**Battery cargo carrier with tipping bed, radio controlled**

**Who and why**
- Orchards, hill farms and small landscaping firms, who order from our catalogue and service machines themselves.
- They move fruit, soil and firewood where a tractor is too wide and a barrow too slow. The operator walks clear of the machine.

**Load**
- 660 kg payload, at least 0.45 m³ level full.
- Load floor no higher than 500 mm, reachable from both ends.
- Tips a full, evenly spread load to at least 35° within 20 s.

**Ground**
- Laden: 6 km/h on level grass, short banks of 15°, and a turn on the spot on dry grass.
- Holds on a 15° bank with the power off.
- All four wheels stay down when one climbs a 200 mm bump.
- 200 mm clear under the middle 800 mm of its width.
- Works in rain and mud.

**Power and control**
- 48 V supply, 2,400 W rated drive power.
- At least 2 km laden on level grass per charge.
- 150 m radio reach in open view.
- Stops and holds if the signal is lost or a stop button on the machine is pressed.

**Size**
- At most 2.2 m long and 1.65 m wide, for orchard rows and a farm trailer.
- At most 400 kg empty.

**Business**
- 200 machines a year.
- List price about €9,000, so works cost no more than €4,500.
- We are a small steel fabricating shop. Tooling is limited to €8,000 in all, and we have one machinist, so machining hours are scarce.

The designer's answer:

**What the ground asks of the drive**

I estimate 320 kg empty. My running sum of the pieces is nearer 350 kg, so I size the drive for 1,000 kg laden, or 4,905 N on each side. With 570 mm tyres the wheel radius is 0.285 m.

- Level grass, at a rolling resistance of 0.08: 4,905 × 0.08 × 0.285 = about 110 N m a side.
- A 15° bank: 4,905 × sin 15° × 0.285 + 110 = about 470 N m.
- A turn on the spot, at a friction of 0.6: the tyres scrub sideways as well as forwards. With wheels 690 mm ahead of the middle and 580 mm beside it, a side needs 0.6 × 4,905 × 0.285 × 690/901 = 640 N m, or 750 with the 110 of rolling resistance.

The turn sets the peak torque, and level grass sets the power.

**Where the load sits**

A bed above the wheels could be wide and shallow, but its floor would have to clear 570 mm tyres, and the limit is 500 mm. So the bed goes between the wheels. Its floor lies 440 mm up, and it measures 1,801 × 778 × 358 mm inside, which is 0.50 m³. Both end panels drop down and slide off sideways, so loads slide in at floor height.

That leaves a narrow module on each side for wheels, drive and batteries. The modules' inner faces are 880 mm apart and the bed is 820 mm over its posts, so the battery lids can hinge up past it.

**Keeping four wheels down**

A rigid frame would lift a wheel on the 200 mm bump. Springs would have to suit both 320 and 980 kg. I bolt the right module to the centre frame and let the left one rock by 10° each way, which allows 1,380 × sin 10° = 240 mm between its wheels.

The pivot is a 45 mm journal in two greased bronze bushes. A 2 mm fillet eases its shoulder, because every turn bends it to and fro. A laden turn at a friction of 0.6 bends it with about 990 N m in the horizontal plane, and the weight it carries with some 500 in the vertical one: together about 125 MPa before the fillet's notch effect; its fatigue life must be worked out before release, and the journal thickened if that falls short. It lies at axle height, so wheel size decides the clearance: the pivot's cheeks reach 41 mm below the axis, 244 mm above ground. A 480 mm tyre would leave 199 mm.

Steel lugs end the rocking. With one left wheel in the air the other carries the whole side: 4,905 × 0.69 = 3,385 N m, or 12.6 kN on a lug 268 mm from the pivot. The lug is 70 × 15 mm and the load sits 36 mm out from its root: 12,600 × 36 / 2,625 = 173 MPa in S355.

**One motor a side**

Four wheel motors would double the motors, controllers and brakes. They would also leave an unloaded wheel's torque unused. One 1,200 W motor a side drives both its wheels through a 15:1 worm gearbox and two chains of 15 to 46 teeth, 46:1 in all.

At 72% efficiency, 7.6 N m gives 250 N m a side for good and 22.8 N m gives 750 N m for seconds. At 3,000 rpm the wheels turn at 65 rpm, or 7 km/h, where 125 N m is left against the 110 needed. A 12 N m spring brake on each motor holds 12 × 46 = 552 N m, against 362 on the bank. It has a hand release for towing.

Axles are clamped in slots with 30 mm of travel, so each chain is tensioned at its own wheel. Each hub runs on two 6205 bearings.

**Tipping**

The hinge lies 300 mm behind the bed's middle. A full bed needs about 2,150 N m to start, and the cylinders' least lever is 170 mm, so two of them push with 6.3 kN each. Two screw actuators would have to be kept in step. Two 40 mm hydraulic cylinders on one pump share the force by themselves. At the 110 bar relief they give 4,700 N m. Lifting takes 228 mm of stroke, 0.57 litre, and at 2.3 l/min that is 15 s.

Check valves hold the bed up, and hose-burst valves guard the lines. A hinged prop secures the empty bed for service.

**Steelwork for a shop without press tools**

At 200 a year, pressings or castings would use up the €8,000. The frames are sawn box tube, the brackets laser-cut plate, and the wheel rails 3 mm sheet folded to 60 × 30 channels. All are MIG welded and painted. Notches and slots are cut by the laser, so plates locate on their tubes.

Loaded tubes, rails and lifting brackets are S355, the bed's light tubes and most plain brackets S235, and the skins and boxes DC01. Machining is kept mainly for pivots, pins, hubs, spacers and shafts. The pivot housing is bored with its two cheeks as a small bracket, before it goes into the frame.

**Batteries, wiring and hoses**

Two kilometres laden take 785 N × 2,000 m = 0.44 kWh at the ground, about 0.7 kWh from the battery. Eight 12 V, 20 Ah lead-acid blocks hold 1.92 kWh. Lithium would save weight that the mass limit doesn't ask for, at a higher price.

Each folded box holds four blocks, a controller, a contactor and a breaker, above tyre height. Air enters through the floor and leaves behind the lid's skirt, and the aerial stands outside the steel.

The leads to the left box cross inside the frame's middle member, 83 mm above the pivot, where rocking moves them only about 15 mm. Two hoses cross from the pump in the right module to a tee block, and the left cylinder's hoses have slack for its swing. The stop button cuts the contactor coils, and with them both drives, the pump and the brakes' current.

**Assembly and service**

The centre frame is built first, then cylinders and bed. The right module, complete with drive and wheels, hangs on two dowels while its four M12 bolts are started. The hoses are joined, and then the left module slides into its bushes and is locked by one M24 nut. Boxes, electrics, covers and end panels follow. Seven screws free a cover and give access to a drive.

**Check against the brief**

- Payload 660 kg: missed when the load lies at one end. With a spread load at rest each wheel carries about 245 kg of its 530. The stresses in bed, frame and axles aren't shown and have still to be calculated; rough ground is to be tested. The frame stands on two right wheels and one left pivot. With a full load's centre about 0.5 m from the middle it tips onto its rocking stop, and on a 15° bank at about 0.3 m, so for now the centre should stay within about 0.2 m. These distances are estimates. Loading at one end can exceed them, so before release the right module must be made to rock too, tied to the left one by a balance bar across the frame. That about doubles the 0.5 m, to beyond the bed's ends; the bar's strength and the limit on a bank have to be worked out, and it costs a second pivot to machine and slack in the pump's two hoses.
- Volume 0.50 m³ against 0.45, and floor at 440 mm against 500, open at both ends: met.
- Tipping to 39° in 15 s, against 35° in 20 s: met by calculation. A full load centred more than about 0.4 m ahead of the bed's middle won't lift. The rear panel must be taken off first. The tail ends only 14 mm above ground and may touch when the tyres sink, so its last bearer is a 40 × 40 mm skid.
- Speed: met by calculation. At 6 km/h a side has 146 N m against the 110 needed, and softer ground will use up that margin.
- The 15° bank: the torque is there, but only for seconds; how long before the controller cuts back is to be tested. For good, the machine climbs just under 6°.
- Turn on the spot: not shown. At a friction of 0.6 it takes all of the 750 N m, again only for seconds. Drive sprockets of 14 teeth would add 7% and still allow 6.5 km/h; that change must be settled before release, then tested.
- Holding on 15°: met, 552 N m against 362.
- Bump: met, 240 mm. With a wheel in the air, another carries about 500 kg for a moment. A full load centred more than about 0.2 m from the middle, or a brim-full bed that is fully tipped while the load sticks, also puts more than 350 kg on one right wheel. So all four wheels are rated for 530 kg at 7 km/h, which is half the laden machine at its 400 kg mass limit. Wheels for 350 kg would cost less, but be overloaded by about 150 kg.
- Clearance: met, 244 mm against 200, and about 220 on sunken tyres. Outside that middle strip the chains run 161 mm above ground beside their tyres.
- Rain and mud: to be tested.
- 48 V and 2,400 W: met, with four 12 V blocks in series and one 1,200 W motor on each side.
- Range, radio reach, and stopping on a lost signal or by the stop button: to be tested.
- Length 1,950 mm against 2,200, and width about 1,490 mm over the latches against 1,650: met.
- Mass: 320 to 350 kg estimated against 400, without the second pivot and balance bar, whose mass must be added; to be weighed.
- Tooling, works cost and the machinist's hours: not costed; this must be done before release, with the 530 kg wheels, the second pivot and the balance bar included. The model doesn't have the second pivot and the bar yet: its right module is still bolted on, without the added hose slack. Sawn and laser-cut steel, two drives instead of four, lead-acid blocks and a hand-removed rear panel serve them.

design.py (build123d, millimetres) builds the pieces and their assembly, and ends with product, the parts list, where each made piece names the folder of its shop programs. Its other words: bodies: what moves as one, the first standing still; joins: how the copies of a body hold; joints: a tree, each at 0 in the pose drawn; stops: copies that meet at the end of a range; loops: pins that close a linkage; couples: gears, screws, belts and cables; followers: pushed along until they touch; rolls: how it runs on the floor; cables: drawn only; order: each copy with the way it comes from, and how far; show: about six seconds of the product at work; along: threaded on before the wire is fixed; carries: the load of its use; yearly: how many are made in a year; spec: the ratings, loads, sizes and flows of such a product; drives: what moves each axis; tools: tool points with their payload. Part 1 of 4:

FILE: design.py
"""Radio-controlled all-terrain cargo carrier with a tipping bed. The front is at -x, the left module at -y."""

import math

from build123d import *


LEFT, RIGHT, FRONT, REAR = -1, 1, -1, 1
SIDES, ENDS, BOTH = (LEFT, RIGHT), (FRONT, REAR), (-1, 1)
X, Y, Z = Vector(1, 0, 0), Vector(0, 1, 0), Vector(0, 0, 1)
ON_XY = (Align.CENTER, Align.CENTER, Align.MIN)
UNDER_XY = (Align.CENTER, Align.CENTER, Align.MAX)
SKIN_T, CAP_T, PLATE_T, HEAVY_T, LEAD_IN, WELD_GAP = 1.2, 1.5, 6, 8, 0.5, 0.2
CLEAR = {3: 3.4, 4: 4.5, 6: 6.6, 8: 9, 10: 11, 12: 13.5}  # clearance holes
PITCH = {3: 0.5, 4: 0.7, 5: 0.8, 6: 1, 8: 1.25, 10: 1.5, 12: 1.75, 16: 2, 24: 3}
RIVET_HOLE, RIVET_HEAD_T = {6: 9, 8: 11}, 0.6
SOCKET_PILOT = 2.3  # for tapping screws 2.9

# Wheels. Widths are measured from the middle of the machine, hub sizes from the middle of the wheel.
AXLE_X, WHEEL_Y, AXLE_Z = 690, 580, 285
LUGS, BEAD_R, BEAD_W = 15, 152.4, 40  # tyre 5.00-12
LUG_PHASE = {FRONT: 1, REAR: 10}
WHEEL_PCD, DISC_T = 114.3, 4  # wheel bolts 4 x 114.3
HUB_D, HUB_BORE, HUB_FROM, HUB_TO, FLANGE_D = 60, 46, -60, 91, 140
FLANGE_T, HUB_BOLT_L = 8, 30
BEARING_BORE, BEARING_D, BEARING_W, BEARING_AT = 25, 52, 15, 40  # 6205
HUB_SEAT_D, HUB_MOUTH_D = 51.98, 53  # N7 seats for the 6205 bearings
SPACER_D, SPACER_BORE, SPACER_FOOT_D, SPACER_FOOT_T = 32, 26, 44, 5  # the foot bridges the rail's slot
SPACER_COLLAR_L, FOOT_LEAD_IN, AXLE_CONE_L = 10, 1.5, 8  # the collar centres the middle spacer in the hub
AXLE_D, AXLE_THREAD, AXLE_END = 24.96, 16, 23  # plated, the axle slides through both 6205 bearings
ADJUST, EYE_D, INNER_EYE_T, OUTER_EYE_T, STUD_OUT, STUD_END = 15, 36, 7, 4, 14, 98

# Chains: size 520.
CHAIN_PITCH, ROLLER_D, CHAIN_PIN_D, CHAIN_INSIDE, CHAIN_PLATE_T, CHAIN_PLATE_H = 15.875, 10.16, 5.08, 6.35, 2, 14.6
CHAIN_Y, DRIVE_TEETH, WHEEL_TEETH, SPROCKET_T = 88, 15, 46, 6
CHAIN_LINKS = {FRONT: 118, REAR: 120}
TOOTH_BEVEL, BEVEL_ANGLE = 1.2, 30  # leads the chain onto the teeth
WHEEL_BOLT_ANGLE = 35

# Side modules.
INNER_Y, OUTER_Y = 440, 730
RAIL_L, RAIL_H, RAIL_W, RAIL_T, RAIL_R = 1514, 60, 30, 3, 4
RAIL_END_T = 3
INNER_WEB, OUTER_WEB = INNER_Y + RAIL_W, OUTER_Y - RAIL_W
RAIL_TOP = AXLE_Z + RAIL_H / 2
INNER_SLOT, OUTER_SLOT = 25.5, 17
TUBE_W, TUBE_WALL, TOP_H, BRACE_H, SLOPE = 25, 1.5, 50, 40, 33
DECK_X, DECK_Z, OUTER_FACE = 352, 571, 728
INNER_TUBE, OUTER_TUBE = INNER_Y + TUBE_W / 2, OUTER_FACE - TUBE_W / 2
POST_X, INNER_POST_W, OUTER_POST_W = 305, 50, 40
POST_L = DECK_Z - TOP_H - RAIL_TOP
BRACE_Z = DECK_Z - BRACE_H / 2 / math.cos(math.radians(SLOPE))
BRACE_L = (BRACE_Z - RAIL_TOP) / math.sin(math.radians(SLOPE))
COVER_X, COVER_GAP = 740, 0.5
SCREW_TOP_Z, SCREW_POST_Z, SCREW_TIP = 548, 335, (704, 329)
COVER_SCREWS = [(x, SCREW_TOP_Z) for x in (-POST_X, 0, POST_X)] + [(e * POST_X, SCREW_POST_Z) for e in ENDS] + [(e * SCREW_TIP[0], SCREW_TIP[1]) for e in ENDS]

# Drives: a size-63 worm gearbox and a 130-frame motor a side
DRIVE_X, DRIVE_Z, WORM_UP, WORM_RATIO = -8, 388, 63, 15
GEARBOX_FOOT, GEARBOX_HOLES, GEARBOX_HUB, GEARBOX_FLANGE = 72, (100, 85), 56, 95
MOTOR_L, MOTOR_SQUARE, MOTOR_PCD, MOTOR_SPIGOT, MOTOR_GLAND, GLAND_TOP = 190, 130, 145, 110, 125, 70
BRAKE_D, BRAKE_L, BRAKE_PCD = 103, 49.8, 90
BRAKE_FLANGE_T = 7  # the disc runs on the brake's own steel flange, as the motor's tail is aluminium
RELEASE_AT, RELEASE_R, RELEASE_REACH, RELEASE_SWING = BRAKE_FLANGE_T + 34, 55, 110, 12  # the brake's hand release
SHAFT_D, SHAFT_HALF, SHAFT_TAP, SHAFT_DRILL = 24.98, 90.5, 20, 24
KEY_W, KEY_H, KEY_DEPTH, KEY_TOP = 8, 7, 4, 15.8  # DIN 6885
MIDDLE_KEY_L, END_KEY_L, END_KEY_AT = 80, 32, 72.5
SHAFT_WASHER_D, SHAFT_WASHER_T = 36, 3
SEAT_Z = DRIVE_Z - GEARBOX_FOOT - PLATE_T
SEAT_L, SEAT_W, SEAT_WINDOW, SEAT_WEB_Y, SEAT_WEB_LOW = 210, 144, 90, 60, 259
TIE_W, TIE_WALL, TIE_Z = 30, 3, 277
TIE_X = (SEAT_L - TIE_W) / 2
PUMP_X, PUMP_Z, PUMP_PLATE, PUMP_HOLES = -SEAT_L / 2 - PLATE_T, 390, (100, 158), 56  # the pump stands against the gearbox seat, 175 clear of the tyre
PUMP_PLATE_Z = TIE_Z - TIE_W / 2 + PUMP_PLATE[1] / 2

# Centre frame and levelling pivot
FRAME_Y, FRAME_TOP, FRAME_FRONT, FRAME_REAR = 428, 390, -530, 275
MEMBER_W, MEMBER_H, CROSS_H, MIDDLE_W, FRAME_WALL, MEMBER_WALL = 40, 70, 40, 80, 2, 4
CROSS_L, CROSS_Z = 2 * (FRAME_Y - MEMBER_W), FRAME_TOP - CROSS_H / 2
DUCT_Z, DUCT_D, DUCT_L, SLEEVE_PLAY = 368, 20, 872, 0.2
HOSE_X, HOSE_Z, HOSE_SLEEVE_D, HOSE_SLEEVE_L = -464, 360, 40, 46  # a made-up hose's nut passes beside the other hose
MOUNT_X, MOUNT_Z, MOUNT_BOLTS, MOUNT_PLATE, MOUNT_PAD, MOUNT_T = 235, 355, 32, (90, 80), (80, 60), INNER_Y - FRAME_Y
MOUNT_TIE_H, MOUNT_TIE_L = 40, 270  # a tie on each mount plate carries the right module's outer rail; the chain runs round it
MOUNT_TIE_X = MOUNT_X + (MOUNT_PLATE[0] - TUBE_W) / 2
DOWEL_D, DOWEL_AT, DOWEL_SLOT = 12, -23, (15, 12.3)  # the right module hangs on two dowels while its bolts are started
ROCK = 10
HOUSING_D, HOUSING_Y, HOUSING_L, INNER_CHEEK_Y, CHEEK_R, CHEEK_TOP = 65, 435, 140, 302, 41, 385
JOURNAL_D, JOURNAL_PLAY, PIVOT_BUSH_D, PIVOT_BUSH_L, PIVOT_BUSH_TIGHT, BUSH_FLANGE_T = 45, 0.15, 52, 40, 0.08, 3
COLLAR_D, PIVOT_ROOT_D, PIVOT_TIP_D, PIVOT_THREAD, PIVOT_THREAD_L, END_FLOAT = 53, 40, 35, 24, 40, 0.2
JOURNAL_FILLET, COLLAR_CHAMFER = 2, 3.5  # skid steering bends the journal to and fro at its shoulder; the chamfer clears the rail's bends
COLLAR_Y = HOUSING_Y + BUSH_FLANGE_T + END_FLOAT
JOURNAL_L = HOUSING_L + 2 * (BUSH_FLANGE_T + END_FLOAT)
BUFFER_D, BUFFER_H, BUFFER_STUD = 40, 20, 23
STOP_LUG_W, STOP_LUG_T, STOP_Z = 70, 15, AXLE_Z - RAIL_H / 2 + RAIL_T
STOP_RISE = FRAME_TOP - MEMBER_H - AXLE_Z + (AXLE_Z - STOP_Z - STOP_LUG_T) * math.cos(math.radians(ROCK))
STOP_X = STOP_RISE / math.sin(math.radians(ROCK)) - STOP_LUG_W / 2  # a lug's far edge meets the left member's underside
DOUBLER_X, DOUBLER_Y, DOUBLER_T = (13, 330), 444, 5  # it closes the pivot rail to a box, from the pivot shaft to the post
REST_X, REST_BAR, REST_BAR_L, REST_SHELF = -561, (30, 30), 850, 48
PROP_X, PROP_L, PROP_W, PROP_HEEL, PROP_GAP, PROP_REST_X = -65, 275, 25, 15, 0.5, -115
PROP_UP, PROP_PAD = 121.2, (50, 70)  # raised, the prop leans past centre on the middle member, square to its pad under the bed
PROP_SLEEVE = (14, 1.5, PROP_W + 2 * PROP_GAP)  # diameter, wall, length

# Bed, as it lies when level.
TIP = 39
BED_L, BED_H, BED_Z = 1800, 400, FRAME_TOP + 8  # it rests on its buffers, clear of the frame
BED_W = 780  # the lids open past its sides however the left module rocks
BED_X = 25  # follows from the hinge's place behind the frame
EDGE_W, EDGE_T, BED_WALL, FLOOR_T, UPRIGHT_X = 40, 20, 1.5, 1.5, 320
BED_TOP, FLOOR_Z, SIDE_DROP = BED_Z + BED_H, BED_Z + EDGE_W, 7
BEARER_L, SIDE_H = BED_W - 2 * EDGE_T, BED_TOP - SIDE_DROP - FLOOR_Z - FLOOR_T
HINGE_X, HINGE_Z = 325, 370
LIFT_BEARER_X = -55
BEARERS = [BED_X - BED_L / 2 + EDGE_T / 2, REST_X, -305, 135, 620]
# The last heavy bearer is the tail's skid. Fully tipped it is 14 above the ground; where loaded tyres sink further, it takes up to 4.5 kN off them, at 125 MPa.
HEAVY_BEARERS = [LIFT_BEARER_X, HINGE_X, BED_X + (BED_L - EDGE_W) / 2]
PANEL_H, PANEL_TUBE, PANEL_GAP = 370, 20, 0.5
PANEL_W, PANEL_OUT = BED_W + 2 * EDGE_T, PANEL_GAP + SKIN_T + PANEL_TUBE / 2
BULLET_D, BULLET_L, BULLET_LAND, BULLET_PIN, BULLET_Y, PANEL_OPEN = 14, 80, 9.5, (8, 29), 280, 168  # two lift-off hinges of one hand under each panel

# Tipping gear
PIN_D, PIN_PLAY, RAM_PIN_PLAY, SIDE_PLAY, HINGE_BUSH_TIGHT = 20, 0.15, 0.25, 1, 0.06
HINGE_TUBE_D, HINGE_TUBE_WALL, HINGE_TUBE_L, HINGE_BUSH_D, HINGE_BUSH_L, HINGE_SEAT_L, HINGE_BRACKET_Y = 32, 4, 654, 25, 30, 33, 310
EAR_T, EAR_R, FLAG_T, FLAG_REACH, HINGE_PIN_L = 12, 20, 5, 28, 54
EAR_Y = HINGE_TUBE_L / 2 + BUSH_FLANGE_T + SIDE_PLAY
RAM_Y, RAM_FOOT, RAM_HEAD, RAM_CLOSED, RAM_STROKE = 310, (-529, 275), (-102, 412), 427, 250
RAM_EYE_W, LUG_R, RAM_PORTS, RAM_PORT_OUT = 54, 22, (60, 95), 42
FORK_IN = RAM_EYE_W / 2 + SIDE_PLAY
RAM_GRIP = 2 * (FORK_IN + PLATE_T) + 0.5
CLIP_T, GROOVE_D, GROOVE_W = 1.2, 19, 1.3  # DIN 471
TEE_Y, TEE_SIZE, TEE_BORES, TEE_OUT = 40, (46, 50, 66), 20, 7  # its ports are 40 apart and 30 from the cross member, for a 19 spanner
PORT_D, PORT_PITCH, PORT_DEEP, OIL_WAY, BANJO_W, BANJO_L = 13.16, 1.337, 12, 6, 14, 40  # G1/4
ADAPTOR_L, SWIVEL_AT, HOSE_END_L = 18, 9, 45  # from the port's face
HOSE_BOW = 65  # slack for the left cylinder's swing

# Boxes and what they hold.
BOX_H, BOX_T, BOX_R, CORNER_GAP = 239, 1.5, 1.5, 0.2
BOX_Y, BOX_L, BOX_W = (INNER_Y + OUTER_Y) / 2, 2 * DECK_X, OUTER_Y - INNER_Y
LID_H, LID_GAP = 15, 1.5
# The batteries' air comes in through the floor and leaves behind the lid's skirt, 6 cm2 each way
INLETS, INLET_D = [(x, BOX_Y + s * 103) for x in (-30, -10, 10, 30) for s in BOTH], 10
VENT, VENT_PITCH, VENT_Z = (70, 5), 85, 803.5
LID_OUT, LID_TOP, BOX_FLOOR = LID_GAP + SKIN_T, DECK_Z + BOX_H + SKIN_T, DECK_Z + BOX_T
LATCH_X, LATCH_Z, LATCH_PIVOT, BAIL_PIVOT, BAIL_L, BAIL_HANG, TAKE_UP = 250, 774, 7, (-6, 5.5), 28, 162, 0.5
LID_HINGE_X, KNUCKLE_Y, KNUCKLE_Z, LID_OPEN = 250, 433, 795, 95
STAY_X, STAY_EYE, STAY_SLIDER, STAY_W, STAY_T, STAY_PIN = -342, (90, 3), (130, -60), 14, 2, 5  # eye and slider: outward and up from the lid's hinge
CATCH_PIVOT, LOOP_PIVOT, LOOP_BAR, LOOP_WIRE, HOOK_SLOPE, CATCH_OPEN, LOOP_OPEN = (45, 19), (85, 14), (-17, 5), 4, 25, 100, 120
BREAKER_AT, BREAKER_NOSE, BREAKER_DEEP, BREAKER_SCREWS, BREAKER_CLAMP = (690, 700), (36, 45), 50, 48, (64, 30, 5)
SOCKET_AT, SOCKET_HOLE, SOCKET_SCREWS, BUTTON_AT, BUTTON_D = (690, 688), (28, 21), 40, (652, 705), 12
STOP_AT, STOP_D, AERIAL_AT, AERIAL_D = (630, 765), 22, (560, 770), 6.35
BOX_BOLT_X = 230
BATTERY, BATTERY_PITCH, BATTERY_POSTS, END_STOP_Y = (77, 181, 170), 77.2, (22, 72), 50
CLAMP_BAR, CLAMP_BOLT_X, CLAMP_PAD, BATTERY_STOP = (380, 32, 18, 2), 172, (306, 24, 10), (70, 20, 2)
STOP_PAD, FOAM_FITTED = (60, 16, 6), 0.7  # the foam pads are squeezed by 30 per cent
CLAMP_UP, STOP_GAP = BATTERY[2] + FOAM_FITTED * CLAMP_PAD[2], FOAM_FITTED * STOP_PAD[2]
CLAMP_SPACER = (14, 2.5, CLAMP_UP - RIVET_HEAD_T)
CONTROLLER_AT, CONTROLLER_HOLES = (294, 560), [(x, y) for x in (-35, 35) for y in (-91, 91)]
CONTACTOR_AT, FUSE_AT, CONVERTER_AT, RELAY_AT, RECEIVER_AT = (214, 664), (212, 505), (-208, 660), (-296, 496), (-208, 565)
FOOT_HOLES = [(0, -32), (0, 32)]
GLANDS, GLAND_D = [(-212, 497), (DRIVE_X + GEARBOX_FLANGE + MOTOR_GLAND, WHEEL_Y)], 32
LINE_FUSE, CHARGE_FUSE_AT, CONVERTER_FUSE_AT = (50, 25, 20), (240, 765), (195, 644)  # on the outer wall
BOARD_AT, BOARD, BOARD_CORNER, BOARD_HOLES, STANDOFF_L = (-293, 612), (80, 110, 1.6), 2, [(x, y) for x in (-35, 35) for y in (-50, 50)], 10
BOARD_PLUGS = {"supply": (31, 34), "radio": (31, -30), "stop": (31, 15), "right drive": (31, -7), "left drive": (-31, -7),
               "right coil": (-31, 34), "left coil": (-31, 15), "pump": (-31, -30)}


# ---------------------------------------------------------------- helpers

def at(origin, z=Z, x=None, y=None):
    """A place from its origin, its z axis and one more axis."""
    return Location(Plane(origin, x_dir=Vector(y).cross(Vector(z)) if y is not None else x, z_dir=z))


def polar(radius, angle):
    return radius * math.cos(math.radians(angle)), radius * math.sin(math.radians(angle))


def rod(d, start, end):
    way = Vector(end) - Vector(start)
    return Solid.make_cylinder(d / 2, way.length, Plane(start, z_dir=way))


def half_section(*points):
    """Points (radius, z), to be revolved about z."""
    with BuildSketch(Plane.XZ) as section:
        with BuildLine():
            Polyline(*points, close=True)
        make_face()
    return section.sketch


def tube_section(w, h, wall):
    with BuildSketch(Plane.YZ) as section:
        RectangleRounded(w, h, 2 * wall)
        RectangleRounded(w - 2 * wall, h - 2 * wall, wall, mode=Mode.SUBTRACT)
    return section.sketch


def channel_section(w, h, t, r, plane=Plane.YZ):
    with BuildSketch(plane) as section:
        with Locations((0, h)):
            RectangleRounded(w, 2 * h, r + t)
            RectangleRounded(w - 2 * t, 2 * (h - t), r, mode=Mode.SUBTRACT)
        Rectangle(w, h, align=(Align.CENTER, Align.MIN), mode=Mode.INTERSECT)
    return section.sketch


def sawn_tube(w, h, wall, length, start=0, end=0, holes=()):
    """Box section along x. start, end: slant of the cuts. holes: (point, direction, diameter, depth)."""
    with BuildPart() as tube:
        extrude(tube_section(w, h, wall), amount=length / 2 + h, both=True)
        for way, slant in ((-1, start), (1, end)):
            cut = Plane((way * length / 2, 0, 0), z_dir=way * Vector(1, 0, -math.tan(math.radians(slant))))
            split(bisect_by=cut, keep=Keep.BOTTOM)
        for point, direction, d, depth in holes:
            with Locations(at(point, direction)):
                Cylinder(d / 2, depth, align=ON_XY, mode=Mode.SUBTRACT)
    return tube.part


def lug_outline(radius, *corners):
    """A round end about the origin, with tangents to the first and last of the corners, which run anticlockwise."""
    touch = [polar(radius, math.degrees(math.atan2(y, x) + turn * math.acos(radius / math.hypot(x, y)))) for (x, y), turn in ((corners[0], -1), (corners[-1], 1))]
    with BuildSketch() as outline:
        with BuildLine():
            flanks = Polyline(touch[0], *corners, touch[1])
            TangentArc(touch[1], touch[0], tangent=flanks % 1)
        make_face()
    return outline.sketch


def pitch_radius(teeth):
    return CHAIN_PITCH / 2 / math.sin(math.pi / teeth)


def tip_radius(teeth):
    return pitch_radius(teeth) + 0.25 * CHAIN_PITCH


def tooth_form(teeth):
    """Outline of a sprocket after ISO 606, with a tooth gap on +x."""
    seat, flank, pitch_r = 0.505 * ROLLER_D, 0.12 * ROLLER_D * (teeth + 2), pitch_radius(teeth)
    out = Vector(*polar(1, 110 + 45 / teeth))
    foot, centre, tip_r = Vector(pitch_r, 0) + out * seat, Vector(pitch_r, 0) + out * (seat + flank), tip_radius(teeth)
    tip = Vector(*polar(tip_r, math.degrees(math.atan2(centre.Y, centre.X) - math.acos((centre.length ** 2 + tip_r ** 2 - flank ** 2) / (2 * centre.length * tip_r)))))
    with BuildSketch() as form:
        with BuildLine():
            for k in range(teeth):
                a, b, c, d = (Vector(p.X, s * p.Y).rotate(Axis.Z, 360 * k / teeth) for p, s in ((tip, -1), (foot, -1), (foot, 1), (tip, 1)))
                RadiusArc(a, b, -flank)
                RadiusArc(b, c, seat)
                RadiusArc(c, d, -flank)
                Line(d, a.rotate(Axis.Z, 360 / teeth))
        make_face()
    return form.sketch


# ---------------------------------------------------------------- side frames

def rail(slot, centre_hole=0):
    with BuildPart() as part:
        extrude(channel_section(RAIL_H, RAIL_W, RAIL_T, RAIL_R), amount=RAIL_L / 2, both=True)
        with BuildSketch():
            with GridLocations(2 * AXLE_X, 0, 2, 1):
                SlotCenterToCenter(2 * ADJUST, slot)
            if centre_hole:
                Circle(centre_hole / 2)
        extrude(amount=RAIL_T, mode=Mode.SUBTRACT)
    return part.part


def make_outer_rail():
    return rail(OUTER_SLOT)


def make_pivot_rail():
    """The left module's inner rail."""
    return rail(INNER_SLOT, PIVOT_ROOT_D)


def make_inner_rail():
    return rail(INNER_SLOT)


def make_rail_end():
    with BuildPart() as part:
        with BuildSketch():
            RectangleRounded(RAIL_H, RAIL_W, 2, align=(Align.CENTER, Align.MIN))
            with Locations((0, STUD_OUT)):
                Circle(CLEAR[8] / 2, mode=Mode.SUBTRACT)
        extrude(amount=RAIL_END_T)
    return part.part


# Each sawn piece: width, height, wall, length, slant of both cuts, holes.
DECK_HOLES = [((e * BOX_BOLT_X, 0, TOP_H / 2), -Z, RIVET_HOLE[6], 2 * TUBE_WALL) for e in ENDS]
TOP_HOLES = [((x, TUBE_W / 2, z - DECK_Z + TOP_H / 2), -Y, RIVET_HOLE[6], 2 * TUBE_WALL) for x, z in COVER_SCREWS if z == SCREW_TOP_Z]
BRACE_HOLE = Vector(SCREW_TIP[0] - DECK_X, TUBE_W / 2, SCREW_TIP[1] - BRACE_Z).rotate(Axis.Y, -SLOPE) - X * BRACE_L / 2
MEMBER_L, MEMBER_X, MEMBER_Z = FRAME_REAR - FRAME_FRONT, (FRAME_REAR + FRAME_FRONT) / 2, FRAME_TOP - MEMBER_H / 2
DUCT_HOLE, HOSE_HOLE = [((x - MEMBER_X, MEMBER_W / 2, z - MEMBER_Z), -Y, d, MEMBER_W) for x, z, d in ((0, DUCT_Z, DUCT_D), (HOSE_X, HOSE_Z, HOSE_SLEEVE_D))]
BOLT_TIP_HOLES = [((e * MOUNT_X - MEMBER_X, MEMBER_W / 2, MOUNT_Z + s * MOUNT_BOLTS / 2 - MEMBER_Z), -Y, CLEAR[12], 2 * MEMBER_WALL) for e in ENDS for s in BOTH]
SAWN = {
    "inner_top_tube": (TUBE_W, TOP_H, FRAME_WALL, BOX_L, 0, 0, DECK_HOLES),
    "outer_top_tube": (TUBE_W, TOP_H, TUBE_WALL, BOX_L, 0, 0, DECK_HOLES + TOP_HOLES),
    "end_tie": (TUBE_W, TOP_H, TUBE_WALL, OUTER_TUBE - INNER_TUBE - TUBE_W, 0, 0, []),
    "inner_brace": (TUBE_W, BRACE_H, FRAME_WALL, BRACE_L, -SLOPE, 90 - SLOPE, []),
    "outer_brace": (TUBE_W, BRACE_H, TUBE_WALL, BRACE_L, -SLOPE, 90 - SLOPE, [(BRACE_HOLE, -Y, RIVET_HOLE[6], TUBE_W)]),
    "inner_post": (INNER_POST_W, TUBE_W, FRAME_WALL, POST_L, 0, 0, []),
    "outer_post": (OUTER_POST_W, TUBE_W, FRAME_WALL, POST_L, 0, 0, [((SCREW_POST_Z - RAIL_TOP - POST_L / 2, 0, TUBE_W / 2), -Z, RIVET_HOLE[6], 2 * FRAME_WALL)]),
    "gearbox_tie": (TIE_W, TIE_W, TIE_WALL, OUTER_WEB - INNER_WEB, 0, 0, []),
    "mount_tie": (TUBE_W, MOUNT_TIE_H, FRAME_WALL, MOUNT_TIE_L, 0, 0, []),
    "left_member": (MEMBER_W, MEMBER_H, MEMBER_WALL, MEMBER_L, 0, 0, [DUCT_HOLE]),
    "right_member": (MEMBER_W, MEMBER_H, MEMBER_WALL, MEMBER_L, 0, 0, [DUCT_HOLE, HOSE_HOLE, *BOLT_TIP_HOLES]),
    "cross_member": (MEMBER_W, CROSS_H, MEMBER_WALL, CROSS_L, 0, 0, []),
    "middle_member": (MIDDLE_W, CROSS_H, FRAME_WALL, CROSS_L, 0, 0, []),
    "service_prop": (PROP_W, PROP_W, FRAME_WALL, PROP_L - 2 * CAP_T, 0, 0, [((PROP_L / 2 - PROP_HEEL, PROP_W / 2, 0), -Y, PROP_SLEEVE[0] + PROP_GAP, PROP_W)]),
    "bottom_rail": (EDGE_T, EDGE_W, BED_WALL, BED_L - 2 * CAP_T, 0, 0, []),
    "top_rail": (EDGE_T, EDGE_W, BED_WALL, BED_L - EDGE_W, -45, 45, []),
    "corner_post": (EDGE_T, EDGE_W, BED_WALL, BED_H - EDGE_W / 2, 0, 45, []),
    "upright": (EDGE_T, EDGE_W, BED_WALL, BED_H - EDGE_W, 0, 0, []),
    "bearer": (EDGE_T, EDGE_W, BED_WALL, BEARER_L, 0, 0, []),
    "heavy_bearer": (EDGE_W, EDGE_W, FRAME_WALL, BEARER_L, 0, 0, []),
    "rest_bar": (*REST_BAR, BED_WALL, REST_BAR_L - 2 * CAP_T, 0, 0, []),
    "panel_rail": (PANEL_TUBE, PANEL_TUBE, BED_WALL, PANEL_W - PANEL_TUBE, -45, 45, []),
    "panel_stile": (PANEL_TUBE, PANEL_TUBE, BED_WALL, PANEL_H - PANEL_TUBE, -45, 45, []),
}


def make_inner_top_tube():
    return sawn_tube(*SAWN["inner_top_tube"])


def make_outer_top_tube():
    return sawn_tube(*SAWN["outer_top_tube"])


def make_end_tie():
    return sawn_tube(*SAWN["end_tie"])


def make_inner_brace():
    return sawn_tube(*SAWN["inner_brace"])


def make_outer_brace():
    return sawn_tube(*SAWN["outer_brace"])


def make_inner_post():
    return sawn_tube(*SAWN["inner_post"])


def make_outer_post():
    return sawn_tube(*SAWN["outer_post"])


def make_gearbox_tie():
    return sawn_tube(*SAWN["gearbox_tie"])


def make_mount_tie():
    return sawn_tube(*SAWN["mount_tie"])


def holed_plate(length, width, thickness, holes=(), corner=3):
    """A flat rectangle about the origin. holes: (x, y, diameter)."""
    with BuildPart() as plate:
        with BuildSketch():
            RectangleRounded(length, width, corner)
            for x, y, d in holes:
                with Locations((x, y)):
                    Circle(d / 2, mode=Mode.SUBTRACT)
        extrude(amount=thickness)
    return plate.part


GEARBOX_FEET = [(e * GEARBOX_HOLES[0] / 2, s * GEARBOX_HOLES[1] / 2) for e in ENDS for s in SIDES]
STOP_LUG_OUT, STOP_LUG_IN = INNER_WEB - RAIL_T - RAIL_R, FRAME_Y - MEMBER_W - 5


def make_gearbox_plate():
    return holed_plate(SEAT_L, SEAT_W, PLATE_T, [(DRIVE_X + x, y, CLEAR[8]) for x, y in GEARBOX_FEET] + [(DRIVE_X, 0, SEAT_WINDOW)])


def make_pump_plate():
    return holed_plate(*PUMP_PLATE, PLATE_T, [(s * PUMP_HOLES / 2, PUMP_Z - PUMP_PLATE_Z, CLEAR[8]) for s in BOTH])


def make_mount_plate():
    with BuildPart() as part:
        add(holed_plate(*MOUNT_PLATE, MOUNT_T, [(0, s * MOUNT_BOLTS / 2, CLEAR[12]) for s in BOTH]))
        with BuildSketch():
            with Locations((DOWEL_AT, 0)):
                SlotOverall(*DOWEL_SLOT)
        extrude(amount=MOUNT_T, mode=Mode.SUBTRACT)
    return part.part


def make_seat_web():
    """About the pivot's axis; its shoulders rest on the gearbox ties."""
    end, waist, top, shoulder, low = SEAT_L / 2 - 5, TIE_X - TIE_W / 2, SEAT_Z - AXLE_Z, TIE_Z + TIE_W / 2 - AXLE_Z, SEAT_WEB_LOW - AXLE_Z
    half = [(waist, low), (waist, shoulder), (end, shoulder), (end, top)]
    with BuildPart() as part:
        with BuildSketch():
            Polygon(*half, *[(-x, z) for x, z in reversed(half)], align=None)
            Circle(PIVOT_TIP_D / 2 + 0.15, mode=Mode.SUBTRACT)
        extrude(amount=PLATE_T)
    return part.part


def make_stop_lug():
    return holed_plate(STOP_LUG_W, STOP_LUG_OUT - STOP_LUG_IN, STOP_LUG_T)


def make_rail_doubler():
    """About the pivot's axis; it is welded to both flanges, to the shaft's collar and to the stop lug."""
    with BuildPart() as part:
        with BuildSketch():
            with Locations((DOUBLER_X[0], 0)):
                Rectangle(DOUBLER_X[1] - DOUBLER_X[0], RAIL_H - 2 * RAIL_T, align=(Align.MIN, Align.CENTER))
            Circle(COLLAR_D / 2 + 0.15, mode=Mode.SUBTRACT)
            with Locations((STOP_X, STOP_Z - AXLE_Z)):
                Rectangle(STOP_LUG_W + 2 * WELD_GAP, 2 * STOP_LUG_T, mode=Mode.SUBTRACT)
        extrude(amount=DOUBLER_T)
    return part.part


COLLAR_L, PIVOT_TIP = INNER_WEB - RAIL_T - COLLAR_Y, WHEEL_Y + SEAT_WEB_Y + 2 * PLATE_T - COLLAR_Y
JOURNAL_R = (JOURNAL_D - JOURNAL_PLAY) / 2
PIVOT_PROFILE = [(PIVOT_THREAD / 2 - 2, -JOURNAL_L - PIVOT_THREAD_L), (PIVOT_THREAD / 2, 2 - JOURNAL_L - PIVOT_THREAD_L), (PIVOT_THREAD / 2, -JOURNAL_L),
                 (JOURNAL_R - 1, -JOURNAL_L), (JOURNAL_R, 1 - JOURNAL_L), (JOURNAL_R, 0), (COLLAR_D / 2, 0),
                 (COLLAR_D / 2, COLLAR_L - COLLAR_CHAMFER), (COLLAR_D / 2 - COLLAR_CHAMFER, COLLAR_L), (PIVOT_ROOT_D / 2 - 0.1, COLLAR_L), (PIVOT_ROOT_D / 2 - 0.1, COLLAR_L + 20),
                 (PIVOT_TIP_D / 2, COLLAR_L + 35), (PIVOT_TIP_D / 2, PIVOT_TIP - 1), (PIVOT_TIP_D / 2 - 1, PIVOT_TIP)]


def turned(outside, inside=None):
    """A piece about z from its outer and inner contours, each as (radius, z) with z rising."""
    with BuildPart() as part:
        revolve(half_section(*outside, *reversed(inside or [(0, outside[0][1]), (0, outside[-1][1])])), Axis.Z)
    return part.part


def make_pivot_shaft():
    with BuildPart() as part:
        add(turned(PIVOT_PROFILE))
        fillet(part.edges().filter_by(GeomType.CIRCLE).filter_by_position(Axis.Z, -0.1, 0.1).sort_by(SortBy.RADIUS)[0], JOURNAL_FILLET)
    return part.part


def make_cover():
    foot, top = RAIL_TOP + COVER_GAP, DECK_Z - COVER_GAP
    tip = top - (COVER_X - DECK_X) * math.tan(math.radians(SLOPE))
    with BuildPart() as part:
        with BuildSketch():
            Polygon((-COVER_X, foot), (COVER_X, foot), (COVER_X, tip), (DECK_X, top), (-DECK_X, top), (-COVER_X, tip), align=None)
            with Locations(*COVER_SCREWS):
                Circle(CLEAR[6] / 2, mode=Mode.SUBTRACT)
        extrude(amount=SKIN_T)
    return part.part


# ---------------------------------------------------------------- centre frame

def make_left_member():
    return sawn_tube(*SAWN["left_member"])


def make_right_member():
    return sawn_tube(*SAWN["right_member"])


def tube_cap(tube, thickness=CAP_T):
    w, h, wall = SAWN[tube][:3]
    return holed_plate(w, h, thickness, corner=2 * wall)


def make_member_cap():
    return tube_cap("left_member", PLATE_T)


def make_cross_member():
    return sawn_tube(*SAWN["cross_member"])


def make_middle_member():
    return sawn_tube(*SAWN["middle_member"])


def make_service_prop():
    return sawn_tube(*SAWN["service_prop"])


def make_prop_cap():
    return tube_cap("service_prop")


def make_mount_pad():
    return holed_plate(*MOUNT_PAD, MOUNT_T, [(0, s * MOUNT_BOLTS / 2, 12) for s in BOTH] + [(DOWEL_AT, 0, DOWEL_D)])


def make_outer_cheek():
    top, waist = CHEEK_TOP - AXLE_Z, FRAME_TOP - MEMBER_H - AXLE_Z
    with BuildPart() as part:
        with BuildSketch():
            add(lug_outline(CHEEK_R, (70, waist), (70, top), (-70, top), (-70, waist)))
            Circle(HOUSING_D / 2 + 0.15, mode=Mode.SUBTRACT)
            with Locations((0, DUCT_Z - AXLE_Z)):
                Circle(DUCT_D / 2 + SLEEVE_PLAY, mode=Mode.SUBTRACT)
        extrude(amount=PLATE_T)
    return part.part


def make_inner_cheek():
    top, seat = CHEEK_TOP - AXLE_Z, FRAME_TOP - CROSS_H - AXLE_Z
    with BuildPart() as part:
        with BuildSketch():
            add(lug_outline(CHEEK_R, (55, seat), (55, top), (-55, top), (-55, seat)))
            Circle(HOUSING_D / 2 + 0.15, mode=Mode.SUBTRACT)
            with Locations((0, seat)):
                Rectangle(MIDDLE_W + 2 * WELD_GAP, CROSS_H, align=(Align.CENTER, Align.MIN), mode=Mode.SUBTRACT)
        extrude(amount=PLATE_T)
    return part.part


def make_pivot_housing():
    with BuildPart() as part:
        Cylinder(HOUSING_D / 2, HOUSING_L)
        Cylinder(PIVOT_BUSH_D / 2, HOUSING_L, mode=Mode.SUBTRACT)
        chamfer(part.edges().filter_by(GeomType.CIRCLE), LEAD_IN)
        with Locations(at((HOUSING_D / 2, 0, 0), X)):
            Hole(3, HOUSING_D / 2)  # M6 for the grease nipple
    return part.part


def bush_contours(bore, d, tight, length, flange, mouth=LEAD_IN):
    """Flanged bush, tight in a seat of diameter d; the flange stands on z = 0. mouth: the bore's chamfer at the flange."""
    r = (d + tight) / 2
    return ([(r - 0.5, -length), (r, 1 - length), (r, 0), (flange / 2, 0), (flange / 2, BUSH_FLANGE_T)],
            [(bore / 2 + 0.5, -length), (bore / 2, 0.5 - length), (bore / 2, BUSH_FLANGE_T - mouth), (bore / 2 + mouth, BUSH_FLANGE_T)])


PIVOT_BUSH = bush_contours(JOURNAL_D, PIVOT_BUSH_D, PIVOT_BUSH_TIGHT, PIVOT_BUSH_L, 62, JOURNAL_FILLET + 0.2)
HINGE_BUSH = bush_contours(PIN_D, HINGE_BUSH_D, HINGE_BUSH_TIGHT, HINGE_BUSH_L, HINGE_TUBE_D)


def make_pivot_bush():
    return turned(*PIVOT_BUSH)


def washer(bore, d, thickness):
    with BuildPart() as part:
        Cylinder(d / 2, thickness, align=ON_XY)
        Hole(bore / 2)
    return part.part


def round_tube(d, wall, length):
    return washer(d - 2 * wall, d, length)


def make_prop_sleeve():
    return round_tube(*PROP_SLEEVE)


def make_thrust_washer():
    return washer(PIVOT_THREAD + 0.5, 62, PLATE_T)


def make_cylinder_ear():
    """It is notched round the front cross member, and welded to three of its faces."""
    seat, middle = FRAME_TOP - CROSS_H - RAM_FOOT[1], FRAME_FRONT + MEMBER_W / 2 - RAM_FOOT[0]
    with BuildPart() as part:
        with BuildSketch():
            add(lug_outline(LUG_R, (middle + 29, seat), (middle + 29, seat + 18), (middle - 29, seat + 18)))
            with Locations((middle, seat)):
                Rectangle(MEMBER_W + 2 * WELD_GAP, CROSS_H, align=(Align.CENTER, Align.MIN), mode=Mode.SUBTRACT)
            Circle(PIN_D / 2, mode=Mode.SUBTRACT)
        extrude(amount=PLATE_T)
    return part.part


def make_hinge_ear():
    root = FRAME_REAR - HINGE_X
    with BuildPart() as part:
        with BuildSketch():
            add(lug_outline(EAR_R, (root, CROSS_H / 2), (root, -CROSS_H / 2)))
            Circle(PIN_D / 2, mode=Mode.SUBTRACT)
            with Locations((-FLAG_REACH, 0)):
                Circle(4, mode=Mode.SUBTRACT)  # M8
        extrude(amount=EAR_T)
    return part.part


SHELF_X = FRAME_FRONT - PLATE_T - REST_SHELF / 2


def make_rest_shelf():
    return holed_plate(REST_SHELF, MEMBER_W, HEAVY_T, [(REST_X - SHELF_X, 0, CLEAR[8])], corner=2)


def make_prop_lug():
    root, tip, low = -MIDDLE_W / 2 - PROP_X, PROP_REST_X - 12 - PROP_X, CROSS_H / 2 - 1
    with BuildPart() as part:
        with BuildSketch():
            Polygon((tip, -low), (root, -low), (root, low - 3), (-15, low - 3), (tip, -3), align=None)
            Circle(10.3 / 2, mode=Mode.SUBTRACT)
        extrude(amount=PLATE_T)
    return part.part


def make_prop_rest():
    return holed_plate(24, PROP_W + 2 * PROP_GAP, PLATE_T, corner=1)


# ---------------------------------------------------------------- bed

def make_bottom_rail():
    return sawn_tube(*SAWN["bottom_rail"])


def make_top_rail():
    return sawn_tube(*SAWN["top_rail"])


def make_corner_post():
    return sawn_tube(*SAWN["corner_post"])


def make_upright():
    return sawn_tube(*SAWN["upright"])


def make_bearer():
    return sawn_tube(*SAWN["bearer"])


def make_heavy_bearer():
    return sawn_tube(*SAWN["heavy_bearer"])


def make_rest_bar():
    return sawn_tube(*SAWN["rest_bar"])


def make_panel_rail():
    return sawn_tube(*SAWN["panel_rail"])


def make_panel_stile():
    return sawn_tube(*SAWN["panel_stile"])


def make_rail_cap():
    return tube_cap("bottom_rail")


def make_bar_cap():
    return tube_cap("rest_bar")


def make_prop_pad():
    return holed_plate(*PROP_PAD, HEAVY_T)


def make_bed_floor():
    return holed_plate(BED_L, BED_W, FLOOR_T, corner=1)


def make_bed_side():
    return holed_plate(BED_L, SIDE_H, SKIN_T, corner=1)


def make_panel_sheet():
    return holed_plate(PANEL_W - 2 * SIDE_DROP, PANEL_H - 2 * SIDE_DROP, SKIN_T, corner=1)


def make_hinge_tube():
    with BuildPart() as part:
        Cylinder(HINGE_TUBE_D / 2, HINGE_TUBE_L)
        Cylinder(HINGE_TUBE_D / 2 - HINGE_TUBE_WALL, HINGE_TUBE_L, mode=Mode.SUBTRACT)
        with Locations(*[at((0, 0, s * HINGE_TUBE_L / 2), s * Z) for s in BOTH]):
            Hole(HINGE_BUSH_D / 2, HINGE_SEAT_L)
        with Locations(at((HINGE_TUBE_D / 2, 0, 0), X)):
            Hole(3, HINGE_TUBE_D / 2)  # M6 for the grease nipple
    return part.part


def make_hinge_bracket():
    """It is notched round the hinge's bearer and runs on as a rib to the next one, so that the cylinders' thrust does not twist the first."""
    seat, top, reach = BED_Z - HINGE_Z, FLOOR_Z - HINGE_Z, BEARERS[-1] - EDGE_T / 2 - HINGE_X
    with BuildPart() as part:
        with BuildSketch():
            add(lug_outline(EAR_R + 2, (reach, seat + 5), (reach, top), (-60, top), (-60, top - 10)))
            Circle(HINGE_TUBE_D / 2 + 0.15, mode=Mode.SUBTRACT)
            with Locations((0, seat)):
                Rectangle(EDGE_W + 2 * WELD_GAP, EDGE_W, align=(Align.CENTER, Align.MIN), mode=Mode.SUBTRACT)
        extrude(amount=PLATE_T)
    return part.part


def make_cylinder_lug():
    root, top = LIFT_BEARER_X - EDGE_W / 2 - RAM_HEAD[0], FLOOR_Z - RAM_HEAD[1]
    with BuildPart() as part:
        with BuildSketch():
            add(lug_outline(LUG_R, (root, BED_Z - RAM_HEAD[1]), (root, top), (-60, top), (-60, top - 8)))
            Circle(PIN_D / 2, mode=Mode.SUBTRACT)
        extrude(amount=PLATE_T)
    return part.part


def make_hinge_bush():
    return turned(*HINGE_BUSH)


PIN_R, RAM_PIN_R = (PIN_D - PIN_PLAY) / 2, (PIN_D - RAM_PIN_PLAY) / 2
HINGE_PIN_PROFILE = [(PIN_R - 1, -HINGE_PIN_L), (PIN_R, 1 - HINGE_PIN_L), (PIN_R, -1), (PIN_R - 1, 0)]
RAM_PIN_PROFILE = [(RAM_PIN_R - 1, -RAM_GRIP - 5), (RAM_PIN_R, -RAM_GRIP - 4), (RAM_PIN_R, -RAM_GRIP - GROOVE_W), (GROOVE_D / 2, -RAM_GRIP - GROOVE_W),
                   (GROOVE_D / 2, -RAM_GRIP), (RAM_PIN_R, -RAM_GRIP), (RAM_PIN_R, 0), (13.5, 0), (13.5, 4), (12.5, 5)]


def make_hinge_pin():
    return turned(HINGE_PIN_PROFILE)


def make_pin_flag():
    with BuildPart() as part:
        with BuildSketch():
            add(lug_outline(PIN_D / 2 + 6, (FLAG_REACH + 8, -11), (FLAG_REACH + 13, -6), (FLAG_REACH + 13, 6), (FLAG_REACH + 8, 11)))
            Circle(PIN_D / 2 + 0.1, mode=Mode.SUBTRACT)
            with Locations((FLAG_REACH, 0)):
                Circle(CLEAR[8] / 2, mode=Mode.SUBTRACT)
        extrude(amount=FLAG_T)
    return part.part


def make_cylinder_pin():
    return turned(RAM_PIN_PROFILE)


# ---------------------------------------------------------------- hubs and axles

SEAT_OUT = BEARING_AT + BEARING_W
HUB_CONTOURS = ([(HUB_D / 2 - 1, HUB_FROM), (HUB_D / 2, HUB_FROM + 1), (HUB_D / 2, HUB_TO - 1), (HUB_D / 2 - 1, HUB_TO)],
                [(HUB_SEAT_D / 2 + 1, HUB_FROM), (HUB_SEAT_D / 2, HUB_FROM + 1), (HUB_SEAT_D / 2, -BEARING_AT), (HUB_BORE / 2, -BEARING_AT), (HUB_BORE / 2, BEARING_AT),
                 (HUB_SEAT_D / 2, BEARING_AT), (HUB_SEAT_D / 2, SEAT_OUT + 1), (HUB_MOUTH_D / 2, SEAT_OUT + 2), (HUB_MOUTH_D / 2, HUB_TO)])
AXLE_IN, AXLE_OUT = INNER_WEB - RAIL_T - INNER_EYE_T - WHEEL_Y, OUTER_WEB + RAIL_T + OUTER_EYE_T - WHEEL_Y
AXLE_STEPS = (AXLE_IN + INNER_EYE_T / 2, OUTER_WEB - WHEEL_Y - 1)
AXLE_PROFILE = [(AXLE_THREAD / 2 - 1.5, AXLE_IN - AXLE_END), (AXLE_THREAD / 2, AXLE_IN - AXLE_END + 1.5), (AXLE_THREAD / 2, AXLE_STEPS[0]),
                (AXLE_D / 2 - 0.5, AXLE_STEPS[0]), (AXLE_D / 2, AXLE_STEPS[0] + 0.5), (AXLE_D / 2, AXLE_STEPS[1] - AXLE_CONE_L),
                (AXLE_THREAD / 2, AXLE_STEPS[1]), (AXLE_THREAD / 2, AXLE_OUT + AXLE_END - 1.5), (AXLE_THREAD / 2 - 1.5, AXLE_OUT + AXLE_END)]
SPACER_L = {"inner": WHEEL_Y - INNER_WEB - SEAT_OUT, "middle": 2 * BEARING_AT, "outer": OUTER_WEB - WHEEL_Y - SEAT_OUT}
SHAFT_PROFILE = [(SHAFT_D / 2 - 1, -SHAFT_HALF), (SHAFT_D / 2, 1 - SHAFT_HALF), (SHAFT_D / 2, SHAFT_HALF - 1), (SHAFT_D / 2 - 1, SHAFT_HALF)]
KEYS = [(0, MIDDLE_KEY_L), (-END_KEY_AT, END_KEY_L), (END_KEY_AT, END_KEY_L)]
KEY_FLOOR = BEARING_BORE / 2 - KEY_DEPTH


def make_hub_barrel():
    return turned(*HUB_CONTOURS)


def make_hub_flange():
    with BuildPart() as part:
        Cylinder(FLANGE_D / 2, FLANGE_T, align=ON_XY)
        Hole(HUB_D / 2 + 0.15)
        with PolarLocations(WHEEL_PCD / 2, 4):
            Hole(CLEAR[10] / 2)
    return part.part


def make_wheel_sprocket():
    tip, run = tip_radius(WHEEL_TEETH), TOOTH_BEVEL / math.tan(math.radians(BEVEL_ANGLE))
    with BuildPart() as part:
        extrude(tooth_form(WHEEL_TEETH), amount=SPROCKET_T, dir=Z)
        for face, way in ((0, 1), (SPROCKET_T, -1)):
            revolve(half_section((tip - run, face), (tip + run, face), (tip + run, face + 2 * way * TOOTH_BEVEL)), Axis.Z, mode=Mode.SUBTRACT)
        Hole(HUB_D / 2 + 0.15)
        with PolarLocations(WHEEL_PCD / 2, 4):
            Hole(CLEAR[10] / 2)
    return part.part


def make_axle():
    """Its leading cone lifts the spacers onto the axis."""
    return turned(AXLE_PROFILE)


def spacer_contours(which):
    """The foot of an inner or outer spacer stands on its rail, at z = 0; the middle one has a collar half way along."""
    length, r, wide, bore = SPACER_L[which], SPACER_D / 2, SPACER_FOOT_D / 2, SPACER_BORE / 2
    if which == "middle":
        low, high = (length - SPACER_COLLAR_L) / 2, (length + SPACER_COLLAR_L) / 2
        start = [(r - 0.4, 0), (r, 0.4), (r, low - 3), (wide, low), (wide, high), (r, high + 3)]
    else:
        start = [(wide - FOOT_LEAD_IN, 0), (wide, FOOT_LEAD_IN), (wide, SPACER_FOOT_T), (r, SPACER_FOOT_T + 3)]
    return start + [(r, length - 0.4), (r - 0.4, length)], [(bore + 0.4, 0), (bore, 0.4), (bore, length - 0.4), (bore + 0.4, length)]


def make_inner_spacer():
    return turned(*spacer_contours("inner"))


def make_middle_spacer():
    return turned(*spacer_contours("middle"))


def make_outer_spacer():
    return turned(*spacer_contours("outer"))


def make_output_shaft():
    with BuildPart() as part:
        add(turned(SHAFT_PROFILE))
        with BuildSketch(Plane((KEY_FLOOR, 0, 0), x_dir=Z, z_dir=X)):
            for middle, length in KEYS:
                with Locations((middle, 0)):
                    SlotOverall(length, KEY_W)
        extrude(amount=KEY_H, mode=Mode.SUBTRACT)
        with Locations(*[at((0, 0, s * SHAFT_HALF), s * Z) for s in BOTH]):
            Hole(4, SHAFT_TAP)  # M8
            Hole(3.4, SHAFT_DRILL)
    return part.part


def make_shaft_washer():
    return washer(CLEAR[8], SHAFT_WASHER_D, SHAFT_WASHER_T)


# ---------------------------------------------------------------- boxes

def floor_holes(side):
    """(x, distance from the machine's middle, diameter)"""
    holes = [(e * BOX_BOLT_X, y, 10.4) for e in ENDS for y in (INNER_TUBE, OUTER_TUBE)]
    holes += [(e * CLAMP_BOLT_X, BOX_Y, RIVET_HOLE[8]) for e in ENDS] + [(x, y, GLAND_D + 0.2) for x, y in GLANDS]
    holes += [(x, y, 4) for x, y in unit_studs(side)] + [(x, y, INLET_D) for x, y in INLETS]
    return holes + [(BOARD_AT[0] + x, BOARD_AT[1] + y, 4.2) for x, y in BOARD_HOLES if side == RIGHT]


def unit_studs(side):
    units = [(CONTROLLER_AT, CONTROLLER_HOLES), (CONTACTOR_AT, FOOT_HOLES), (FUSE_AT, FOOT_HOLES)]
    units += [(CONVERTER_AT, FOOT_HOLES), (RELAY_AT, FOOT_HOLES)] * (side == RIGHT)
    return [(x + dx, y + dy) for (x, y), holes in units for dx, dy in holes]

def wall_holes(side):
    """(end, distance from the machine's middle, height, diameter or width and height)"""
    holes = [(FRONT, *SOCKET_AT, SOCKET_HOLE), (FRONT, *BUTTON_AT, BUTTON_D + 0.2), (REAR, *BREAKER_AT, tuple(v + 0.6 for v in BREAKER_NOSE))]
    holes += [(FRONT, SOCKET_AT[0] + s * SOCKET_SCREWS / 2, SOCKET_AT[1], SOCKET_PILOT) for s in BOTH]
    holes += [(REAR, BREAKER_AT[0] + s * BREAKER_SCREWS / 2, BREAKER_AT[1], CLEAR[4]) for s in BOTH]
    holes += [(end, BOX_Y + k * VENT_PITCH, VENT_Z, VENT) for end in ENDS for k in (-1, 0, 1)]
    return holes + [(REAR, *STOP_AT, STOP_D + 0.3), (REAR, *AERIAL_AT, AERIAL_D + 0.25)] * (side == RIGHT)


def tray(length, width, height, t, r):
    """Floor on z = 0 and four folded walls; the long ones lap the corners, which are welded."""
    with BuildPart() as part:
        extrude(channel_section(width, height, t, r), amount=length / 2 - t - r, both=True)
        extrude(channel_section(length, height, t, r, Plane.XZ), amount=width / 2 - t - r, both=True)
        with Locations((0, 0, t + r)):
            with GridLocations(0, width - t, 1, 2):
                Box(length, t, height - t - r, align=ON_XY)
            with GridLocations(length - t, 0, 2, 1):
                Box(t, width - 2 * (t + CORNER_GAP), height - t - r, align=ON_XY)
    return part.part


def box(side):
    with BuildPart() as part:
        add(tray(BOX_L, BOX_W, BOX_H, BOX_T, BOX_R))
        with BuildSketch():
            for x, y, d in floor_holes(side):
                with Locations((x, side * (y - BOX_Y))):
                    Circle(d / 2)
        extrude(amount=BOX_T, mode=Mode.SUBTRACT)
        for end in ENDS:
            with BuildSketch(Plane.YZ.offset(end * BOX_L / 2)):
                for _, y, z, size in (hole for hole in wall_holes(side) if hole[0] == end):
                    with Locations((side * (y - BOX_Y), z - DECK_Z)):
                        RectangleRounded(*size, 0.5) if isinstance(size, tuple) else Circle(size / 2)
            extrude(amount=BOX_T, both=True, mode=Mode.SUBTRACT)
    return part.part


def make_left_box():
    return box(LEFT)


def make_right_box():
    return box(RIGHT)


LID = (BOX_L + 2 * LID_OUT, BOX_W + 2 * LID_OUT, LID_H, SKIN_T, 1)


def make_lid():
    """It lies on the box's rim; its skirt keeps rain from the vents in the end walls."""
    return tray(*LID)


def make_clamp_bar():
    length, width, height, t = CLAMP_BAR
    with BuildPart() as part:
        extrude(channel_section(width, height, t, t), amount=length / 2, both=True)
        with GridLocations(2 * CLAMP_BOLT_X, 0, 2, 1):
            Hole(CLEAR[8] / 2)
    return part.part


def make_clamp_spacer():
    return round_tube(*CLAMP_SPACER)


def make_clamp_pad():
    return holed_plate(*CLAMP_PAD)


def make_stop_pad():
    return holed_plate(*STOP_PAD)


def make_battery_stop():
    length, leg, t = BATTERY_STOP
    with BuildPart() as part:
        with BuildSketch(Plane.YZ):
            Polygon((0, 0), (leg, 0), (leg, t), (t, t), (t, leg), (0, leg), align=None)
        extrude(amount=length / 2, both=True)
    return part.part


def make_breaker_clamp():
    return holed_plate(*BREAKER_CLAMP, [(s * BREAKER_SCREWS / 2, 0, 4) for s in BOTH])  # tapped M4


def make_mixer_board():
    return holed_plate(*BOARD, [(x, y, 3.2) for x, y in BOARD_HOLES], BOARD_CORNER)


# ---------------------------------------------------------------- bought: wheels and chains

RIM_EDGE = [(BEAD_R, BEAD_W), (162, BEAD_W), (166, 44), (166, 50)]


def make_rim():
    """The disc bears on z = 0, from the -z side."""
    outside = [(134, 0), (134, 12), (BEAD_R - 2, 20), (BEAD_R, 22), *RIM_EDGE]
    inside = [(163.5, 50), (163.5, 45), (161, 42.5), (152, 42.5), (150, 40), (150, 24), (144, 20), (131.5, 14), (131.5, 0)]
    with BuildPart() as part:
        half = outside[1:] + inside[:-1]
        revolve(half_section(*half, *[(r, -z) for r, z in reversed(half)]), Axis.Z)
        with BuildSketch(Plane.XZ):
            with BuildLine():
                Polyline((132, -8), (132, -13), (128, -22))
                ThreePointArc((128, -22), (112, -32), (94, -22))
                Polyline((94, -22), (78, -DISC_T), (HUB_D / 2 + 0.2, -DISC_T), (HUB_D / 2 + 0.2, 0), (79, 0), (96, -19.5))
                ThreePointArc((96, -19.5), (112, -29), (125.5, -20.5))
                Line((125.5, -20.5), (132, -8))
            make_face()
        revolve(axis=Axis.Z)
        with PolarLocations(WHEEL_PCD / 2, 4):
            Hole(CLEAR[10] / 2)
        add(rod(8, (*polar(146, 45), -20), (*polar(130, 45), -44)))  # valve
    return part.part


# Stations of a lug, from the shoulder to the crown: z, degrees round the tyre, top radius and half width, foot radius and half width.
LUG = [(66, 0, 269, 9, 234, 12), (54, 0.5, 275, 9, 230, 13), (39, 3.5, 280, 11, 246, 16), (22, 9.5, 283, 14, 256, 19), (8, 16, 285, 16, 260, 20), (-4, 21, 285, 13, 260, 16)]


def make_tyre():
    with BuildPart() as lug:
        for z, turn, top, top_w, foot, foot_w in LUG:
            with BuildSketch(Plane.XY.offset(z)):
                Polygon(*[polar(r, math.degrees(w / r) - turn) for r, w in ((foot, -foot_w), (top, -top_w), (top, top_w), (foot, foot_w))], align=None)
        loft()
        with Locations((LUG[0][4] + 18, 0, LUG[0][0])):
            Box(20, 7, 6, mode=Mode.SUBTRACT)
    wall = [(167, 50), (184, 59), (204, 62), (218, 61.3)]
    tread = [(222, 60.8), (242, 55), (257, 40), (265, 20), (267, 0)]
    with BuildPart() as part:
        with BuildSketch(Plane.XZ):
            with BuildLine():
                for s in BOTH:
                    Polyline(*[(r, s * z) for r, z in [(BEAD_R, 0), *RIM_EDGE, wall[0]]])
                    Spline(*[(r, s * z) for r, z in wall])
                    ThreePointArc(*[(r, s * z) for r, z in (wall[-1], (220, 62.8), tread[0])])
                Spline(*tread, *[(r, -z) for r, z in tread[-2::-1]])
            make_face()
        revolve(axis=Axis.Z)
        with PolarLocations(0, LUGS):
            add([lug.part, lug.part.mirror(Plane.XY).rotate(Axis.Z, 180 / LUGS)])
        with BuildSketch(Plane.XZ):  # air
            with BuildLine():
                Spline((168, 34), (204, 53), (244, 42), (258, 0), (244, -42), (204, -53), (168, -34))
                Polyline((168, -34), (BEAD_R, -28), (BEAD_R, 28), (168, 34))
            make_face()
        revolve(axis=Axis.Z, mode=Mode.SUBTRACT)
    return part.part


def chain_pins(end):
    """Pins of a chain seen from the side, the drive sprocket at the origin and the wheel towards +x: the upper run is taut, the lower one sags."""
    small, large = pitch_radius(DRIVE_TEETH), pitch_radius(WHEEL_TEETH)
    wheel = complex(AXLE_X - end * DRIVE_X, AXLE_Z - DRIVE_Z)
    line, spread = math.atan2(wheel.imag, wheel.real), math.asin((large - small) / abs(wheel))
    unit = lambda a: complex(math.cos(a), math.sin(a))

    def lay(sag):
        hang = abs(wheel) ** 2 / (8 * sag)  # radius of the sagging run
        along = ((hang - small) ** 2 - (hang - large) ** 2 + abs(wheel) ** 2) / (2 * abs(wheel))
        centre = complex(along, math.sqrt((hang - small) ** 2 - along ** 2)) * unit(line)
        top, leave, meet = line + spread + math.pi / 2, *(math.atan2(v.imag, v.real) for v in (wheel - centre, -centre))
        runs = [(small * (math.pi / 2 - top), lambda s: small * unit(math.pi / 2 - s / small)),
                (abs(wheel) * math.cos(spread), lambda s: small * unit(top) + s * unit(line + spread)),
                (large * (top - leave), lambda s: wheel + large * unit(top - s / large)),
                (hang * (leave - meet), lambda s: centre + hang * unit(leave - s / hang)),
                (math.inf, lambda s: small * unit(meet - s / small))]

        def point(s):
            for length, run in runs:
                if s <= length:
                    return run(s)
                s -= length

        pins, s = [point(0)], 0
        for _ in range(CHAIN_LINKS[end]):
            step = CHAIN_PITCH
            for _ in range(4):
                step += CHAIN_PITCH - abs(point(s + step) - pins[-1])
            s += step
            pins.append(point(s))
        return pins

    low, high = 5, 50
    while high - low > 1e-4:  # the sag at which the last link meets the first
        sag = (low + high) / 2
        pins = lay(sag)
        low, high = (sag, high) if pins[-1].real > pins[0].real else (low, sag)
    return [Vector(p.real, p.imag) for p in pins[:-1]]


CHAIN_PINS = {end: chain_pins(end) for end in ENDS}


def chain_link(outer):
    """An outer link with its pins, or an inner one with its rollers."""
    inside = CHAIN_INSIDE + outer * 2 * (CHAIN_PLATE_T + 0.1)
    with BuildPart() as link:
        with BuildSketch():
            SlotCenterToCenter(CHAIN_PITCH, CHAIN_PLATE_H - outer * 2)
        extrude(amount=inside / 2 + CHAIN_PLATE_T, both=True)
        Box(2 * CHAIN_PITCH, CHAIN_PITCH, inside, mode=Mode.SUBTRACT)
        with GridLocations(CHAIN_PITCH, 0, 2, 1):
            if outer:
                Cylinder(CHAIN_PIN_D / 2, inside + 2 * CHAIN_PLATE_T + 2.5)
            else:
                Cylinder(ROLLER_D / 2, inside)
                Hole(CHAIN_PIN_D / 2 + 0.04)
    return link.part.solid()


def chain(end):
    pins, links = CHAIN_PINS[end], [chain_link(False), chain_link(True)]
    places = [at((p + q) / 2, x=q - p) for p, q in zip(pins, pins[1:] + pins[:1])]
    return Part(Compound([links[k % 2].moved(place) for k, place in enumerate(places)]).wrapped)


def make_front_chain():
    return chain(FRONT)


def make_rear_chain():
    return chain(REAR)
